Our machining customers swap vises and pallets several times a shift and lose time aligning each one.
We want a manual zero-point base plate that stays on the machine table and takes any fixture with four pull studs.

1. Studs: 16 mm diameter, 20 mm long, on a 52 mm square; bores 16 H7, placed within 0.01 mm. Each stud has a groove 3 mm deep. Its 45 degree lower flank ends 16.7 mm below the fixture's face, ±0.5 mm between makes and within 0.2 mm in one set. Fixtures must index by 90 degrees.
2. One person locks and releases all four studs at one point on a long side: 8 mm hexagon key, 30 Nm at most, no more than 4 turns. No air, oil pressure or electricity.
3. Total pull-down of at least 12 kN when freshly greased, held with the key removed. Any one stud must withstand its rated pull-out load, 14.7 kN upward.
4. When released, nothing may catch the studs.
5. At most 165 x 130 x 30 mm and 3.2 kg.
6. Table mounting, with nothing above the top face: four ISO 4762 M10 bolts on 100 x 50 mm; or two DIN 6323 keys (20 wide, 32 long, 5.5 high) on the long centre line, with clamps 11 mm high. Also a 12 mm centring stud standing up 5 mm.
7. Four M5 threads in the top, on a 28 mm square, usable for 8 mm.
8. Flood coolant and fine chips. Bolt recesses must close by hand. The plate must strip for greasing with hand tools.
9. A permanent coloured mark in the centre of the top, below its face.
10. 1,500 a year. A premium product: accuracy and wear life come before price.
11. The maker is a toolmaking shop with hardening and small plastic moulding. It has no spark erosion, and one fitter assembles at a bench.

The designer's answer:

**What the studs and the key demand**

1. The fixture covers the top and the table covers the underside, so the drive enters through a long side. One 30 Nm input must become four sideways pushes on 45 degree flanks, inside 30 mm of height.

2. There are two load cases: tightening at 30 Nm, and 14.7 kN lifting one stud.

**Getting one screw to four studs**

3. The simplest locking piece is a sliding plate with four ramped keyholes. For 12 kN down at friction 0.1 it needs 12 x tan(45 + 5.7 degrees) = 14.7 kN, all in one direction. That forces the fixture against one side of its locating bores. A central cone with four diagonal rods balances its forces, but its screw stands upright where no key can reach.

4. I choose channels in an H. Two run front to back through the stud bores and a third joins them. The side screw drives a pusher to the centre, which parts two cross rods. Each cross rod drives a wedge, which parts two clamping rods. The studs are pushed apart in pairs, so the outward forces cancel through the fixture.

5. The channels are 12 mm in diameter at mid height, with 7.5 mm of steel above and below before any pockets are cut. The nose's land is 2.4 mm high, so its lower edge lies 14.7 mm under the top. It bites 2 mm into a nominal stud, and 1.5 to 2.5 mm over the ±0.5 mm.

**Turns against force**

6. Released, each nose stands 0.5 mm back from its bore, so clamping takes 2 to 3 mm of rod stroke. The pusher's flats lie at 25 degrees to its axis. An M16 x 2 screw then needs 3 / tan 25 / 2 = 3.2 turns at worst. At 15 degrees it would need 5.6 turns, over the limit.

7. Forces at friction 0.1:
   - Screw thrust: 30,000 Nmm / (1.17 mm for the thread + 0.29 mm for the tip) = 20.5 kN.
   - Each cross rod: 10.25 / tan 30.7 - 1.0 = 16.2 kN.
   - Each clamping rod: 8.1 / tan 50.7 - 0.8 = 5.8 kN, rated at 5.7 kN.
   - Each stud: 5.7 / (1.22 + 0.1) = 4.3 kN down, less up to 0.5 kN of friction in its bore. The four give about 15 kN.

   With 45 degree flats on the pusher the same sum gives 7 kN, which is too little.

8. The thread's lead angle is 2.5 degrees, against a friction angle above 5.7, so it holds with the key removed. At friction 0.1, a 14.7 kN lift on all four studs at once sends 14.7 x 0.82 - 1.5 = 10.6 kN into a rod, 10.6 x 2 x 0.82 = 17.3 kN into a cross rod and 17.3 x 2 x 0.35 = 12 kN onto the screw. Tightening loads it more.

**Sharing the force**

9. Closely guided pieces throughout would let the first stud touched take most of the load. The pusher and wedges are therefore 11.7 mm in diameter and float 0.15 mm either way. This evens out 0.3 mm from left to right and again from front to rear. Cross rods and clamping rods are 11.97 mm and carry the side thrust.

10. A bought M3 x 6 screw enters from below into a closed track in the pusher. The pusher can neither turn nor leave the cross rods when the main screw is removed.

**Letting go**

11. A spring ties each pair of clamping rods together. Its rate is 81,500 x 0.7^4 / (8 x 3.8^3 x 19) = 2.35 N/mm. Stretched 3.3 mm it pulls 8 N when released, and 24 N at full stroke. It lies 2.5 mm outboard of the rods' axis, clear of the wedge's tip.

12. A closed pair can float 0.35 mm: 0.15 from the wedge's play and 0.2 from the gap between the cross rods. The horns of the nose still clear the bore by 0.1 mm.

13. With no fixture on, the screw's head meets its counterbore floor after 7.5 mm. This stops the rods at 3.5 mm, still in their guides.

**A body around the train**

14. A steel block at the size limits would weigh 5 kg. Screw and pusher in line take 54 mm of the half width, so 116 mm is enough. With a length of 150 mm and a height of 27 mm, and after all cuts, the plate weighs about 2.75 kg.

15. The body is 42CrMo4, hardened for wear. Corner ledges 12.5 mm below the top take the low clamps. Two grooves 0.8 mm deep let air and coolant out from under the fixture. A 5 mm hole drains each stud bore into grooves that leave at the back.

16. The keyways and centre bore are blind. They keep coolant out of the wedges but leave only 1.5 mm of steel under the channels. The stress in this web must be worked out before release.

**Making it, 1,500 a year**

- Body: milled from plate, hardened, blackened, then ground and honed. Threads are cut before hardening. Inside corners are round, for cutters.
- Screw: 42CrMo4, turned, with a broached socket. It has 3 mm of thread relief under the head and 2 mm of chip room below the socket.
- Pusher, rods and wedges: 100Cr6, turned, milled, hardened and ground on their working faces. One clamping rod serves all four corners.
- Springs: coiled with open hooks.
- Plugs, covers and cap: moulded in PA6-GF30, with draft. Six plugs and four covers a plate justify tools.
- Bought: guide screw and four ISO 8752 pins, 1.5 x 8.

**Assembly from the open ends**

1. Slide in the greased cross rods, then the wedges, from both ends.
2. Drive a pin into each clamping rod and hook a spring across each pair.
3. Push each pair in from the front until its wedge drops into the vee. The second pair opens the first by 1.9 mm a rod as it passes.
4. Insert the pusher, guide screw and actuating screw. Check that all four noses advance and return.
5. Fit the plugs and cap. The user fits the covers after bolting down.

**Check against the brief**

1. Studs: the flank range is met, with 0.5 mm of stroke spare at worst. Variation within a set is met (0.3 mm evened out). The square pattern indexes by 90 degrees. Bore position is to be gauged on each body; honing doesn't correct it, so the hardened bores must first be jig ground to place. Friction may still leave forces uneven by an estimated 20%, to be tested.
2. Operation: met for locking, with one screw, 2.7 turns nominal and 3.2 at worst. Release also needs the springs, see 4.
3. Pull-down: to be tested. It is 15 kN at friction 0.1, but at 0.12 it falls to about 10.5 kN, below target, and dry it hardly clamps. MoS2 grease is part of the rating. To reach 12 kN at 0.12 too, the flats of pusher and cross rods must change to about 21 degrees, and the screw's travel from 7.5 to about 9 mm (12.5 kN, 3.9 turns at worst). Holding is met at rest by the thread angle; under cutting vibration it is to be tested. For the lift, nose pressure is estimated at 2.3 to 2.8 GPa at 14.7 kN, against about 4 GPa for hard steel; to be tested.
4. Release: clearance is 0.1 mm after play; tolerances for the rods' lengths and flats must be set to fit within it. Spring return through used grease is to be tested.
5. Size and mass: met, 150 x 116 x 27 mm and about 2.75 kg.
6. Mounting: met. Bolt heads end 4 mm below the top, and 11 mm clamps on the ledges 1.5 mm below. Keys (5.5 mm) and centring stud (5 mm) have pockets 6 mm deep. The bolt holes do not lie on the keyed slot, so a keyed plate relies on its ledges.
7. M5 threads: met, 10 mm deep.
8. Coolant: to be tested, since the channels open into the stud bores and the noses get wet. Fine chips can follow: wipers for the rods aren't in the model yet and have to be designed. Covers go in by thumb. Keys and a push rod strip the train.
9. Mark: met, 1.5 mm below the top.
10. Price: not costed. Wear life isn't shown: the buyer must name the number of changes, and flats and noses be cycled to it. Machining and fitting times for 1,500 a year are still to be calculated.
11. Shop limits: met; cutting, broaching, grinding and honing shape the body, screw, pusher, rods and wedges without spark erosion, and assembly uses hand tools.

design.py (build123d, millimetres) builds the pieces and their assembly, and ends with product, the parts list, where each made piece names the folder of its shop programs.

FILE: design.py
"""Manual zero-point base plate: one side screw wedges four rods into the grooves of a fixture's pull studs."""
from math import acos, cos, radians, sin, sqrt, tan

from build123d import *


# Body
LENGTH, WIDTH, HEIGHT = 150, 116, 27
CORNER = 12  # cut off each corner, of the base and of the raised top
EDGE, MOUTH = 1, 0.4  # chamfers of the upper edges, and of holes and the foot
FOOT_H, FOOT_RELIEF = 3, 0.4
LEDGE_Z, LEDGE_W, LEDGE_FILLET = 14.5, 8.5, 2
SIDE_LAND, END_LAND = 76, 21  # full height between the ledges
GROOVE_W, GROOVE_DEPTH, GROOVE_R, GROOVE_BEND = 2.5, 0.8, 12, 10  # R: round the stud bores and the centre
GRID, STUD_D, STUD_ROUND = 52, 16, 1.5  # zero 52 plate: four bores 16 H7
STUD_DEPTH = 21  # for studs 20 long
RING_D, RING_W, RING_DEPTH = 16.6, 1, 5  # relief ring in each stud bore
M5_GRID, M5_D, M5_CORE = 28, 5, 4.2
M5_THREAD, M5_DEPTH = 10, 13
BOLT_X, BOLT_Y = 100, 50
BOLT_D, BOLT_HEAD_D, BOLT_HEAD_DEPTH = 12, 19, 14  # for ISO 4762 M10 table bolts
CENTRE_D, CENTRE_DEPTH = 12, 6  # H7, for a centring stud; blind, so that no coolant gets to the wedges
ROOT = 0.5  # radius at the floors of loaded pockets
KEY_W, KEY_L, KEY_DEPTH, KEY_R, KEY_X = 20, 42, 6, 4.5, 41  # 20 H7, for DIN 6323 slot keys 32 long, 5.5 high; a keyed plate is clamped by its ledges
DRAIN_D, DRAIN_DEPTH = 5, 1.5
AXIS_Z = HEIGHT / 2
CHANNEL_D = 12  # H7

# Actuating screw, M16, for an ISO 2936 key of 8
HEAD_D, HEAD_BORE, HEAD_EDGE, SOCKET_AF = 18, 18.5, 0.5, 8.1
SCREW_D, SCREW_PITCH, SCREW_L, HEAD_L = 16, 2, 30, 10
NECK_D, NECK_L, SCREW_TIP = 13, 3, 1.5
SOCKET_DEPTH, PILOT_D, PILOT_DEPTH, SOCKET_MOUTH = 8, 8.2, 10, 9.6
SCREW_THREAD, SCREW_CORE, PUSHER_BORE = 39, 42, 61  # depths in the body
TRAVEL = 7.5  # of screw and pusher, until the head seats

# Wedge train: ground flat on ground flat, packed with MoS2 grease, which is renewed through the screw's bore and the end plugs
ROD_D, ROD_EDGE = CHANNEL_D - 0.03, 0.5  # cross rods and clamping rods are guided
LOOSE_D = CHANNEL_D - 0.3  # the pusher floats to share the force left and right, each wedge front and rear
SLOPE = tan(radians(25))  # of the pusher's flats; the wedges' flats and the noses' ramps are at 45 degrees
STROKE = TRAVEL * SLOPE  # of cross rods, wedges and clamping rods
PUSHER_L, PUSHER_EDGE = 24, 1.5
PUSHER_Y = SCREW_L + PUSHER_L - WIDTH / 2  # its tip, released
CROSS_L, CROSS_X, CROSS_Y = 13, 0.1, 1  # X, Y: where a cross rod's flat meets its inner end, released
PUSHER_TIP = 2 * (CROSS_X + (CROSS_Y - PUSHER_Y) * SLOPE)
WEDGE_L, WEDGE_TIP = 9, 4
WEDGE_X = CROSS_X + CROSS_L  # its back, released
HEEL = GRID / 2 - WEDGE_X - WEDGE_L - WEDGE_TIP / 2  # a clamping rod's flat meets its inner end this far from its axis

# Noses, hollowed to wrap the studs. A stud's groove is 3 deep, and its lower flank, at 45 degrees, ends 16.7 +-0.5 under the top:
# the nose then bites 2 +-0.5 deep, with 0.5 or more of the stroke to spare
CLAMP_L = (GRID - STUD_D) / 2 - 0.5  # to the middle of the hollow; released, it is clear of the stud bore however the pair floats
NOSE_R, NOSE_H, HORN = STUD_D / 2, 2.4, 1.5  # the land between the ramps, and how far its two ends stand forward

# Guide screw, ISO 4762 M3x6: its tip runs in a closed track in the pusher, which can neither turn nor leave the cross rods
GUIDE_D, GUIDE_PITCH, GUIDE_L, GUIDE_HEAD_D, GUIDE_HEAD_H, GUIDE_AF = 3, 0.5, 6, 5.5, 3, 2.5
GUIDE_Y, GUIDE_BORE, GUIDE_SEAT = -12, 6, 3.3  # its place and counterbore in the underside
TRACK_W, TRACK_DEPTH, TRACK_END = 4, 2.5, PUSHER_L + GUIDE_Y - PUSHER_Y

# Return spring, hooked over two ISO 8752 pins in open slots on the rods' outer side
SPRING_D, WIRE, COILS = 4.5, 0.7, 19
SLOT_W, SLOT_R, SLOT_X, PIN_Y = 5, 1.5, 2.5, 11  # X: off the rod's axis, clear of the wedge's tip
SLOT_L = PIN_Y + 1  # to the centre of the slot's round end, which leaves a hook room to pass behind its pin
PIN_D, PIN_L, PIN_WALL, PIN_TAPER, PIN_SLOT = 1.5, 8, 0.3, 0.35, 0.18
SPRING_L = 2 * PIN_Y + PIN_D + 2 * WIRE  # fitted, over the hooks
SPRING_FREE = (COILS + 1) * WIRE + 2 * (SPRING_D - WIRE)

# Plugs, M14 x 1.5 tapered as in DIN 906: they seal and lock in the thread, and need no shoulder
PLUG_D, PLUG_AF, PLUG_EDGE, PLUG_SINK, PLUG_MOUTH = 14, 6.1, 0.6, 0.2, 14.4
PLUG_PITCH, PLUG_TAPER, PLUG_L, PLUG_SOCKET = 1.5, 1 / 16, 7, 5
PLUG_THREAD, PLUG_CORE = 10.5, 13  # depths in the body

# Covers and cap
COVER_D, COVER_SINK, CAP_D, CAP_SINK = 20, 0.3, 16, 1.5
PIP_D, PIP_H = 1, 0.1
LID_TOP, LID_LEAD, LID_PLAY = 1.5, 0.3, 0.3
RIBS, RIB_W, RIB_GRIP = 8, 0.5, 0.2  # and their interference in the seat
COVER_H, FINGER_T, FINGER_GAP, COVER_RIB = 6.5, 1, 1.2, 1  # spring fingers hold about 20 N: in by thumb, out with a knife's tip
CAP_H, CAP_RIB = 3, 2.3  # crush ribs: it is pressed in for good and covers nothing
DRAFT = 1

UP, DOWN = (Align.CENTER, Align.CENTER, Align.MIN), (Align.CENTER, Align.CENTER, Align.MAX)
SIGNS = [(1, 1), (-1, 1), (-1, -1), (1, -1)]
FRONT = Plane((0, -WIDTH / 2, AXIS_Z), (1, 0, 0), (0, -1, 0))
BACK = Plane((0, WIDTH / 2, AXIS_Z), (-1, 0, 0), (0, 1, 0))
LEFT = Plane((-LENGTH / 2, 0, AXIS_Z), (0, -1, 0), (-1, 0, 0))
RIGHT = Plane((LENGTH / 2, 0, AXIS_Z), (0, 1, 0), (1, 0, 0))
PLUG_SEATS = [side.location * Pos(s * GRID / 2, 0) for side in (FRONT, BACK) for s in (-1, 1)] + [LEFT.location, RIGHT.location]


def outline():
    """Corners of the base, counter-clockwise."""
    quarter = [(LENGTH / 2, WIDTH / 2 - CORNER), (LENGTH / 2 - CORNER, WIDTH / 2)]
    return [(sx * x, sy * y) for sx, sy in SIGNS for x, y in quarter[::sx * sy]]


def ledge_wall():
    """Corners of the rear right ledge's wall, from the end face to the back; the second and fifth are scalloped."""
    x, y = LENGTH / 2 - LEDGE_W, WIDTH / 2 - LEDGE_W
    return [(LENGTH / 2, END_LAND / 2), (x, END_LAND / 2), (x, y - CORNER), (x - CORNER, y), (SIDE_LAND / 2, y), (SIDE_LAND / 2, WIDTH / 2)]


def groove_path():
    """Centre line of the rear groove, left to right: points, each with the radius that leads to it (+ clockwise, 0 straight)."""
    stud, reach = Vector(GRID / 2, GRID / 2), GROOVE_R + GROOVE_BEND
    across = Vector(1, -1).normalized()  # from a stud bore to the 45 degree run
    turn = acos((GROOVE_R - GROOVE_BEND) / reach) - radians(45)
    inner = Vector(cos(turn), sin(turn)) * reach  # centres of the two bends
    outer = stud + Vector(GROOVE_BEND, sqrt(reach**2 - GROOVE_BEND**2))
    right = [inner * (GROOVE_R / reach), inner + across * GROOVE_BEND, stud + across * GROOVE_R,
             stud + (outer - stud) * (GROOVE_R / reach), Vector(GRID / 2, outer.Y), Vector(GRID / 2, WIDTH / 2 + GROOVE_W)]
    radii = [-GROOVE_BEND, 0, -GROOVE_R, GROOVE_BEND, 0]
    points = [(-p.X, p.Y) for p in right[::-1]] + [(p.X, p.Y) for p in right]
    return list(zip(points, [0, *radii[::-1], GROOVE_R, *radii]))


def drilled(d, depth, angle=140):
    """A blind hole with its drill point, down from the origin."""
    with BuildPart() as hole:
        with BuildSketch(Plane.XZ):
            Polygon((0, 0), (0, -depth - d / 2 / tan(radians(angle / 2))), (d / 2, -depth), (d / 2, 0), align=None)
        revolve(axis=Axis.Z)
    return hole.part


def make_body():
    top = Plane.XY.offset(HEIGHT)
    with BuildPart() as ledge:
        with BuildSketch(Plane.XY.offset(LEDGE_Z)) as step:
            Polygon((LENGTH, END_LAND / 2), (LENGTH, WIDTH), (SIDE_LAND / 2, WIDTH), *ledge_wall()[4:0:-1], align=None)
            fillet([step.vertices().sort_by_distance(ledge_wall()[k])[0] for k in (1, 4)], LEDGE_W)
        extrude(amount=HEIGHT)
        fillet(ledge.edges().group_by(Axis.Z)[0], LEDGE_FILLET)
        mirror(about=Plane.XZ)
        mirror(about=Plane.YZ)

    with BuildPart() as body:
        with BuildSketch(Plane.XY.offset(FOOT_H)):
            Polygon(*outline(), align=None)
        extrude(amount=HEIGHT - FOOT_H)
        add(ledge.part, mode=Mode.SUBTRACT)
        chamfer(body.faces().sort_by(Axis.Z)[-1].edges(), EDGE)
        sides = body.faces().filter_by_position(Axis.Z, FOOT_H + EDGE, LEDGE_Z - EDGE)
        chamfer(sides.edges().filter_by_position(Axis.Z, LEDGE_Z - EDGE, HEIGHT - 2 * EDGE), EDGE)
        with BuildSketch():
            Polygon(*outline(), align=None)
            offset(amount=-FOOT_RELIEF, kind=Kind.INTERSECTION)
        extrude(amount=FOOT_H)
        chamfer(body.edges().group_by(Axis.Z)[0], MOUTH)

        # Vent grooves
        with BuildSketch(top):
            with BuildLine():
                path = groove_path()
                for (start, _), (end, radius) in zip(path, path[1:]):
                    RadiusArc(start, end, radius) if radius else Line(start, end)
                offset(amount=GROOVE_W / 2, side=Side.BOTH)
            make_face()
            mirror(about=Plane.XZ)
        extrude(amount=-GROOVE_DEPTH, mode=Mode.SUBTRACT)

        # Stud bores, each with a rounded mouth, a relief and a drain
        with Locations(top), GridLocations(GRID, GRID, 2, 2):
            Hole(STUD_D / 2, STUD_DEPTH)
        floors, *_, mouths = body.edges(Select.LAST).group_by(Axis.Z)
        fillet(mouths, STUD_ROUND)
        fillet(floors, ROOT)
        with Locations(top), GridLocations(GRID, GRID, 2, 2):
            Hole(DRAIN_D / 2)
            with Locations((0, 0, -RING_DEPTH)):
                Cylinder(RING_D / 2, RING_W, align=UP, mode=Mode.SUBTRACT)

        # Bolt holes, M5 threads and the cap's recess
        with Locations(top), GridLocations(BOLT_X, BOLT_Y, 2, 2):
            Hole(BOLT_HEAD_D / 2, BOLT_HEAD_DEPTH)
        fillet(body.edges(Select.LAST).group_by(Axis.Z)[0], ROOT)
        with Locations(top):
            with GridLocations(BOLT_X, BOLT_Y, 2, 2):
                Hole(BOLT_D / 2)
                CounterSinkHole(COVER_D / 2, COVER_D / 2 + MOUTH, COVER_SINK + COVER_H, 90)
            with GridLocations(M5_GRID, M5_GRID, 2, 2):
                add(drilled(M5_CORE, M5_DEPTH), mode=Mode.SUBTRACT)
                CounterSinkHole(M5_D / 2, M5_D / 2 + MOUTH / 2, M5_THREAD, 90)
            Hole(CAP_D / 2, CAP_SINK + CAP_H)
        chamfer(body.edges(Select.LAST).group_by(Axis.Z)[-1], MOUTH)

        # Underside: centre bore, keyways, the guide screw's hole, and drain grooves to the back
        with BuildSketch():
            Circle(CENTRE_D / 2)
        extrude(amount=CENTRE_DEPTH, mode=Mode.SUBTRACT)
        fillet(body.edges(Select.LAST).group_by(Axis.Z)[-1], ROOT)
        with BuildSketch():
            with GridLocations(2 * KEY_X, 0, 2, 1):
                RectangleRounded(KEY_L, KEY_W, KEY_R)
        extrude(amount=KEY_DEPTH, mode=Mode.SUBTRACT)
        fillet(body.edges(Select.LAST).group_by(Axis.Z)[-1], ROOT)
        with Locations(Pos(0, GUIDE_Y) * Rot(180, 0, 0)):
            CounterBoreHole(GUIDE_D / 2, GUIDE_BORE / 2, GUIDE_SEAT, AXIS_Z)
        with BuildSketch():
            with GridLocations(GRID, 0, 2, 1):
                SlotCenterPoint((0, GRID / 2), (0, -GRID / 2), DRAIN_D)
        extrude(amount=DRAIN_DEPTH, mode=Mode.SUBTRACT)

        # Rod channels in an H, the screw's bore and the plugs' threads
        with Locations(*PLUG_SEATS[:2], LEFT):
            Hole(CHANNEL_D / 2)
        with Locations(FRONT):
            add(drilled(CHANNEL_D, PUSHER_BORE), mode=Mode.SUBTRACT)
            add(drilled(SCREW_D - SCREW_PITCH, SCREW_CORE), mode=Mode.SUBTRACT)
            Hole(SCREW_D / 2, SCREW_THREAD)
            CounterSinkHole(HEAD_BORE / 2, HEAD_BORE / 2 + MOUTH, HEAD_L + TRAVEL, 90)
        with Locations(*PLUG_SEATS):
            add(drilled(PLUG_D - PLUG_PITCH, PLUG_CORE), mode=Mode.SUBTRACT)
            CounterSinkHole(PLUG_D / 2, PLUG_MOUTH / 2, PLUG_THREAD, 90)
    return body.part


def make_screw():
    """The head's face is on z = 0, the tip points down."""
    with BuildPart() as screw:
        Cylinder(HEAD_D / 2, HEAD_L, align=DOWN)
        chamfer(screw.edges().sort_by(Axis.Z)[-1], HEAD_EDGE)
        Cylinder(NECK_D / 2, SCREW_L, align=DOWN)
        with Locations((0, 0, -SCREW_L)):
            Cylinder(SCREW_D / 2, SCREW_L - HEAD_L - NECK_L, align=UP)
        chamfer(screw.edges().sort_by(Axis.Z)[0], SCREW_TIP)
        add(drilled(PILOT_D, PILOT_DEPTH), mode=Mode.SUBTRACT)
        CounterSinkHole(PILOT_D / 2, SOCKET_MOUTH / 2, SOCKET_DEPTH, 90)
        with BuildSketch():
            RegularPolygon(SOCKET_AF / 2, 6, major_radius=False)
        extrude(amount=-SOCKET_DEPTH, mode=Mode.SUBTRACT)
    return screw.part


def rod(d, length, edge, *flats):
    """A chamfered rod standing on z = 0. Each flat is a plane, and all that lies before it is cut away."""
    with BuildPart() as part:
        Cylinder(d / 2, length, align=UP)
        chamfer(part.edges().filter_by(GeomType.CIRCLE), edge)
        for flat in flats:
            split(bisect_by=flat, keep=Keep.BOTTOM)
    return part.part


PUSHER_FLATS = [Plane((s * PUSHER_TIP / 2, 0, PUSHER_L), z_dir=(s, 0, SLOPE)) for s in (1, -1)]
CROSS_FLAT = Plane((CROSS_Y, 0, 0), z_dir=(-SLOPE, 0, -1))
WEDGE_FLATS = [Plane((s * WEDGE_TIP / 2, 0, WEDGE_L), z_dir=(s, 0, 1)) for s in (1, -1)]
HEEL_FLAT = Plane((-HEEL, 0, 0), z_dir=(-1, 0, -1))


def make_pusher():
    with BuildPart() as pusher:
        add(rod(LOOSE_D, PUSHER_L, PUSHER_EDGE, *PUSHER_FLATS))
        with BuildSketch(Plane.XZ.offset(LOOSE_D / 2)):
            SlotCenterPoint((0, TRACK_END - TRAVEL / 2), (0, TRACK_END), TRACK_W)
        extrude(amount=-TRACK_DEPTH, mode=Mode.SUBTRACT)
        fillet(pusher.edges(Select.LAST).group_by(Axis.Y)[-1], ROOT)
    return pusher.part


def make_cross_rod():
    return rod(ROD_D, CROSS_L, ROD_EDGE, CROSS_FLAT)


def make_floating_wedge():
    return rod(LOOSE_D, WEDGE_L, ROD_EDGE, *WEDGE_FLATS)


def make_clamping_rod():
    """The nose has a ramp above and below, so that one piece serves all four corners."""
    with BuildPart() as part:
        add(rod(ROD_D, CLAMP_L + HORN, ROD_EDGE, HEEL_FLAT))
        with BuildSketch(Plane.XY.offset(CLAMP_L + NOSE_R)):
            half = [(NOSE_R, NOSE_H / 2), (NOSE_R + ROD_D / 2, NOSE_H / 2 + ROD_D / 2), (0, NOSE_H / 2 + ROD_D / 2)]
            Polygon(*half, *[(r, -y) for r, y in half[::-1]], align=None)
        revolve(axis=Axis((0, 0, CLAMP_L + NOSE_R), (0, 1, 0)), mode=Mode.SUBTRACT)
        with BuildSketch(Plane.YZ.offset(SLOT_X - SLOT_W / 2)):
            SlotCenterPoint((0, 0), (0, SLOT_L), SLOT_W)
        extrude(amount=ROD_D, mode=Mode.SUBTRACT)
        fillet(part.edges(Select.LAST).group_by(Axis.X)[0].sort_by(Axis.Z)[1:], SLOT_R)
        with Locations(Plane.XZ.shift_origin((SLOT_X, 0, PIN_Y))):
            Hole(PIN_D / 2)
    return part.part


def make_return_spring():
    """Coils along z, and at each end an open hook."""
    r, middle = (SPRING_D - WIRE) / 2, Plane.XY.offset(SPRING_L / 2)
    with BuildPart() as spring:
        with BuildLine(Plane.XZ):
            Line((r, SPRING_D), (r, SPRING_D / 2))
            CenterArc((0, SPRING_D / 2), r, 0, -180)
        with BuildSketch(Plane.XY.offset(SPRING_D)), Locations((r, 0)):
            Circle(WIRE / 2)
        sweep()
        with Locations((0, 0, SPRING_L / 2)):
            Cylinder(SPRING_D / 2, SPRING_L - 4 * r)
            Hole(SPRING_D / 2 - WIRE, SPRING_L / 2 - 2 * r)
        mirror(about=middle)
    return spring.part


def make_anchor_pin():
    with BuildPart() as pin:
        Cylinder(PIN_D / 2, PIN_L)
        chamfer(pin.edges().filter_by(GeomType.CIRCLE), PIN_TAPER, PIN_WALL / 2)
        Hole(PIN_D / 2 - PIN_WALL)
        with Locations((0, -PIN_D / 2)):
            Box(PIN_SLOT, PIN_D, PIN_L, mode=Mode.SUBTRACT)
    return pin.part


def make_guide_screw():
    with BuildPart() as screw:
        Cylinder(GUIDE_HEAD_D / 2, GUIDE_HEAD_H, align=UP)
        Cylinder(GUIDE_D / 2, GUIDE_L, align=DOWN)
        with BuildSketch(Plane.XY.offset(GUIDE_HEAD_H)):
            RegularPolygon(GUIDE_AF / 2, 6, major_radius=False)
        extrude(amount=-GUIDE_HEAD_H / 2, mode=Mode.SUBTRACT)
    return screw.part


def make_channel_plug():
    """The outer face is on z = 0."""
    with BuildPart() as plug:
        Cone((PLUG_D - PLUG_TAPER * PLUG_L / 2) / 2, (PLUG_D + PLUG_TAPER * PLUG_L / 2) / 2, PLUG_L, align=DOWN)
        chamfer(plug.edges().filter_by(GeomType.CIRCLE), PLUG_EDGE)
        with BuildSketch():
            RegularPolygon(PLUG_AF / 2 + PLUG_SOCKET * tan(radians(DRAFT)), 6, major_radius=False, rotation=30)
        extrude(amount=-PLUG_SOCKET, taper=DRAFT, mode=Mode.SUBTRACT)
    return plug.part


def lid(seat_d, height, wall, rib_h):
    """A ribbed cup that is pressed rim first into its seat; the rim is on z = 0."""
    r, lean = (seat_d - LID_PLAY) / 2, tan(radians(DRAFT))
    with BuildPart() as cup:
        Cylinder((seat_d + RIB_GRIP) / 2, rib_h, align=UP)
        chamfer(cup.edges().sort_by(Axis.Z)[0], LID_LEAD)
        with BuildSketch(), PolarLocations(seat_d / 2, RIBS, 180 / RIBS):
            Rectangle(wall, RIB_W)
        extrude(amount=rib_h, mode=Mode.INTERSECT)
        Cone(r, r - height * lean, height, align=UP)
        chamfer(cup.edges().sort_by(Axis.Z)[-1], LID_LEAD)
        Cone(r - wall, r - wall - (height - LID_TOP) * lean, height - LID_TOP, align=UP, mode=Mode.SUBTRACT)
    return cup.part


def make_bolt_cover():
    with BuildPart() as cover:
        add(lid(COVER_D, COVER_H, FINGER_T, COVER_RIB))
        with BuildSketch(), PolarLocations(COVER_D / 2, RIBS):
            Rectangle(4 * FINGER_T, FINGER_GAP)
        extrude(amount=COVER_H - LID_TOP, taper=DRAFT, mode=Mode.SUBTRACT)
        with Locations((0, 0, COVER_H)):
            Cylinder(PIP_D / 2, PIP_H, align=UP)  # gate mark
    return cover.part


def make_centre_cap():
    return lid(CAP_D, CAP_H, LID_TOP, CAP_RIB)


def along(x, y, way, across):
    """A place at the channels' height, with the piece's z along way and its x along across."""
    return Plane((x, y, AXIS_Z), across, way).location


if __name__ == "__main__":
    cross_rod, wedge, clamping_rod, spring = make_cross_rod(), make_floating_wedge(), make_clamping_rod(), make_return_spring()
    pin, plug, cover = make_anchor_pin(), make_channel_plug(), make_bolt_cover()
    SPRING_X = GRID / 2 + SLOT_X
    assembly = Compound(children=[
        Location() * make_body(),  # Body-1
        FRONT.location * Rot(0, 0, 30) * make_screw(),  # Actuating screw-1
        along(0, PUSHER_Y - PUSHER_L, (0, 1, 0), (-1, 0, 0)) * make_pusher(),  # Pusher-1
        Location((0, GUIDE_Y, GUIDE_SEAT), (180, 0, 0)) * make_guide_screw(),  # Guide screw-1
        *[along(s * CROSS_X, 0, (s, 0, 0), (0, 1, 0)) * cross_rod for s in (1, -1)],  # Cross rod
        *[along(s * WEDGE_X, 0, (s, 0, 0), (0, 1, 0)) * wedge for s in (1, -1)],  # Floating wedge
        *[along(sx * GRID / 2, 0, (0, sy, 0), (sx, 0, 0)) * clamping_rod for sx, sy in SIGNS],  # Clamping rod
        *[along(s * SPRING_X, -SPRING_L / 2, (0, 1, 0), (s, 0, 0)) * spring for s in (1, -1)],  # Return spring
        *[Location((sx * SPRING_X, sy * PIN_Y, AXIS_Z), 90 - 90 * sy) * pin for sx, sy in SIGNS],  # Anchor pin
        *[seat * Pos(0, 0, -PLUG_SINK) * plug for seat in PLUG_SEATS],  # Channel plug
        *[Pos(sx * BOLT_X / 2, sy * BOLT_Y / 2, HEIGHT - COVER_SINK - COVER_H) * cover for sx, sy in SIGNS],  # Bolt cover
        Pos(0, 0, HEIGHT - CAP_SINK - CAP_H) * make_centre_cap(),  # Centre cap-1
    ])

    TURN = TRAVEL / SCREW_PITCH * 360  # from released until the head seats; with a fixture on, its studs end the travel sooner
    UNDO = (SCREW_L - HEAD_L - TRAVEL) / SCREW_PITCH * 360  # from released until the screw is off its thread, for service
    PAIRS = {1: (4, 1), 2: (3, 2)}  # wedge and spring: their front and rear clamping rod
    SLIDES = {"pusher": ("Pusher-1", "Actuating screw-1", 0, [0, 1, 0], TRAVEL),  # body: its piece, what drives it, its x, its way and stroke
              **{f"cross {k}": (f"Cross rod-{k}", "Pusher-1", s * CROSS_X, [s, 0, 0], STROKE) for s, k in zip((1, -1), PAIRS)},
              **{f"wedge {k}": (f"Floating wedge-{k}", f"Cross rod-{k}", s * WEDGE_X, [s, 0, 0], STROKE) for s, k in zip((1, -1), PAIRS)},
              **{f"clamp {k}": (f"Clamping rod-{k}", f"Floating wedge-{1 if sx > 0 else 2}", sx * GRID / 2, [0, sy, 0], STROKE)
                 for k, (sx, sy) in enumerate(SIGNS, 1)}}

    VEE = WEDGE_X + WEDGE_L - (GRID - CHANNEL_D) / 2  # released, a wedge's tip stands this far in the clamping rods' channel
    GIVE = VEE - 2 * CROSS_X  # the second pair's nose cams wedges and cross rods over, and the first pair opens against its spring
    ASIDE = {k: {f"{name}-{j}": [-s * (VEE if j == k else GIVE), 0, 0] for name in ("Cross rod", "Floating wedge") for j in PAIRS} for s, k in zip((1, -1), PAIRS)}
    ASIDE[2] |= {f"{name}-{k}": [0, s * GIVE, 0] for name in ("Clamping rod", "Anchor pin") for s, k in zip((-1, 1), PAIRS[1])}

    def thread(male, d, pitch, seat, start, end):
        return {"male": male, "d": d, "pitch": pitch, "from": list((seat * Pos(0, 0, -start)).position), "to": list((seat * Pos(0, 0, -end)).position)}

    product = {
        "name": "Manual zero-point base plate, 52 mm grid",
        "yearly": 1500,
        "pieces": {
            # Ledges, chamfers, grooves and the foot are not ground and stay black
            "Body": {"folder": "body", "material": "alloy steel 42CrMo4", "finish": "ground steel",
                     "threads": [thread(False, SCREW_D, SCREW_PITCH, FRONT.location, HEAD_L + TRAVEL, SCREW_THREAD),
                                 *[thread(False, PLUG_D, PLUG_PITCH, seat, 0, PLUG_THREAD) for seat in PLUG_SEATS]]},
            "Actuating screw": {"folder": "screw", "material": "alloy steel 42CrMo4", "finish": "blackened steel",
                                "threads": [thread(True, SCREW_D, SCREW_PITCH, Location(), HEAD_L + NECK_L, SCREW_L)]},
            "Pusher": {"folder": "pusher", "material": "bearing steel 100Cr6", "finish": "ground steel"},
            "Guide screw": {"bought": "ISO4762 M3x6"},
            "Cross rod": {"folder": "cross_rod", "material": "bearing steel 100Cr6", "finish": "ground steel"},
            "Floating wedge": {"folder": "floating_wedge", "material": "bearing steel 100Cr6", "finish": "ground steel"},
            "Clamping rod": {"folder": "clamping_rod", "material": "bearing steel 100Cr6", "finish": "ground steel"},
            "Return spring": {"folder": "return_spring", "material": "spring steel", "finish": "oiled spring steel"},
            "Anchor pin": {"bought": "slotted spring pin ISO 8752 1.5 x 8, heavy duty, 1.58 kN", "material": "spring steel",
                           "finish": "oiled spring steel", "grams": 0.066, "flexible": True},
            "Channel plug": {"folder": "channel_plug", "material": "PA6-GF30", "finish": "#1c2f9e plastic",
                             "threads": [{**thread(True, PLUG_D, PLUG_PITCH, Location(), 0, PLUG_L), "taper": "1:16"}]},
            "Bolt cover": {"folder": "bolt_cover", "material": "PA6-GF30", "finish": "#356fb8 plastic"},
            "Centre cap": {"folder": "centre_cap", "material": "PA6-GF30", "finish": "#356fb8 plastic"}},
        "bodies": {"plate": ["Body-1"], "screw": ["Actuating screw-1"], **{name: [copy] for name, (copy, *_) in SLIDES.items()},
                   **{f"clamp {k}": [f"Clamping rod-{k}", f"Anchor pin-{k}"] for k in range(1, 5)}},
        "joins": [*[[f"Anchor pin-{k}", f"Clamping rod-{k}", "press"] for k in range(1, 5)],
                  *[[f"Bolt cover-{k}", "Body-1", "press"] for k in range(1, 5)], ["Centre cap-1", "Body-1", "press"]],
        "joints": [{"name": "screw", "type": "screw", "on": "plate", "moves": "screw", "at": list(FRONT.origin), "axis": [0, 1, 0],
                    "pitch": SCREW_PITCH, "range": [-UNDO, TURN], "comes_out": True},
                   *[{"name": name, "type": "slide", "on": "plate", "moves": name, "at": [x, 0, AXIS_Z], "axis": way, "range": [0, stroke]}
                     for name, (_, _, x, way, stroke) in SLIDES.items()]],
        # The springs close the pairs, which drive wedges, cross rods and pusher back
        "followers": [{"joint": name, "between": [copy, driver], "toward": -1} for name, (copy, driver, *_) in SLIDES.items()],
        "stops": [{"joint": "screw", "at": TURN, "between": ["Actuating screw-1", "Body-1"]},
                  *[{"joint": f"clamp {a}", "at": 0, "between": [f"Clamping rod-{a}", f"Clamping rod-{b}"]} for a, b in PAIRS.values()]],
        "springs": [{"copy": f"Return spring-{k}", "from": [f"clamp {front}", [s * SPRING_X, -SPRING_L / 2, AXIS_Z]],
                     "to": [f"clamp {rear}", [s * SPRING_X, SPRING_L / 2, AXIS_Z]]} for s, (k, (front, rear)) in zip((1, -1), PAIRS.items())],
        "order": [
            {"put": ["Body-1"]},
            *[{"put": [f"{name}-{k}"], "from": [s, 0, 0], "travel": LENGTH / 2} for name in ("Cross rod", "Floating wedge") for s, k in zip((1, -1), PAIRS)],
            *[step for s, (k, (front, rear)) in zip((1, -1), PAIRS.items()) for step in (
                {"group": f"pair {k}", "steps": [
                    {"put": [f"Clamping rod-{front}"]},
                    {"put": [f"Anchor pin-{front}"], "from": [0, 0, 1], "travel": CHANNEL_D},
                    {"put": [f"Clamping rod-{rear}"], "from": [0, 1, 0], "travel": CLAMP_L},
                    {"put": [f"Anchor pin-{rear}"], "from": [0, 0, 1], "travel": CHANNEL_D},
                    {"put": [f"Return spring-{k}"], "from": [s, 0, 0], "travel": CHANNEL_D}]},
                {"put": [f"@pair {k}"], "from": [0, -1, 0], "travel": WIDTH / 2 + GRID / 2, "aside": ASIDE[k]})],
            {"put": ["Pusher-1"], "from": [0, -1, 0], "travel": WIDTH / 2},
            # Screws and plugs are turned in along these lines, and the user fits the covers after bolting the plate down
            {"put": ["Guide screw-1"], "from": [0, 0, -1], "travel": 2 * GUIDE_L},
            {"put": ["Actuating screw-1"], "from": [0, -1, 0], "travel": SCREW_L + 2},
            *[{"put": [f"Channel plug-{k}"], "from": list(Plane(seat).z_dir), "travel": PLUG_THREAD} for k, seat in enumerate(PLUG_SEATS, 1)],
            {"put": ["Centre cap-1", *[f"Bolt cover-{k}" for k in range(1, 5)]], "from": [0, 0, 1], "travel": 2 * COVER_H}],
        "show": [{"move": {"screw": TURN}, "seconds": 3}, {"move": {"screw": 0}, "seconds": 3}],
        "stands": False, "mounted": ["Body-1"],
        "carries": [{"on": ["Body-1"], "newtons": 5000}],  # vise, work and cutting force
        "spec": {"size": [LENGTH, WIDTH, HEIGHT], "grams": 2750,
                 "mates": [["Body-1", "zero 52 plate"], ["Body-1", "M5"], ["Body-1", "slot key 20"], ["Body-1", "centring stud 12"],
                           ["Actuating screw-1", "hexagon key 8"]],
                 # Each rod at 30 Nm and friction 0.1; the four pull the fixture down with 15 kN
                 "work": [{"drive": "screw", "by": "arm", "out": "clamp 1", "travel": STROKE, "newtons": 5700}],
                 "loads": [{"joint": "screw", "newton_metres": 30},
                           # Pull-out rating of a stud, 14.7 kN: its flank lifts the nose, and pushes it inward as hard
                           *[{"on": f"Clamping rod-{k}", "newtons": 14700 * sqrt(2), "way": [0, -sy, 1],
                              "at": [sx * GRID / 2, sy * (CLAMP_L - 1), AXIS_Z - NOSE_H / 2 - 1]} for k, (sx, sy) in enumerate(SIGNS, 1)]]}}
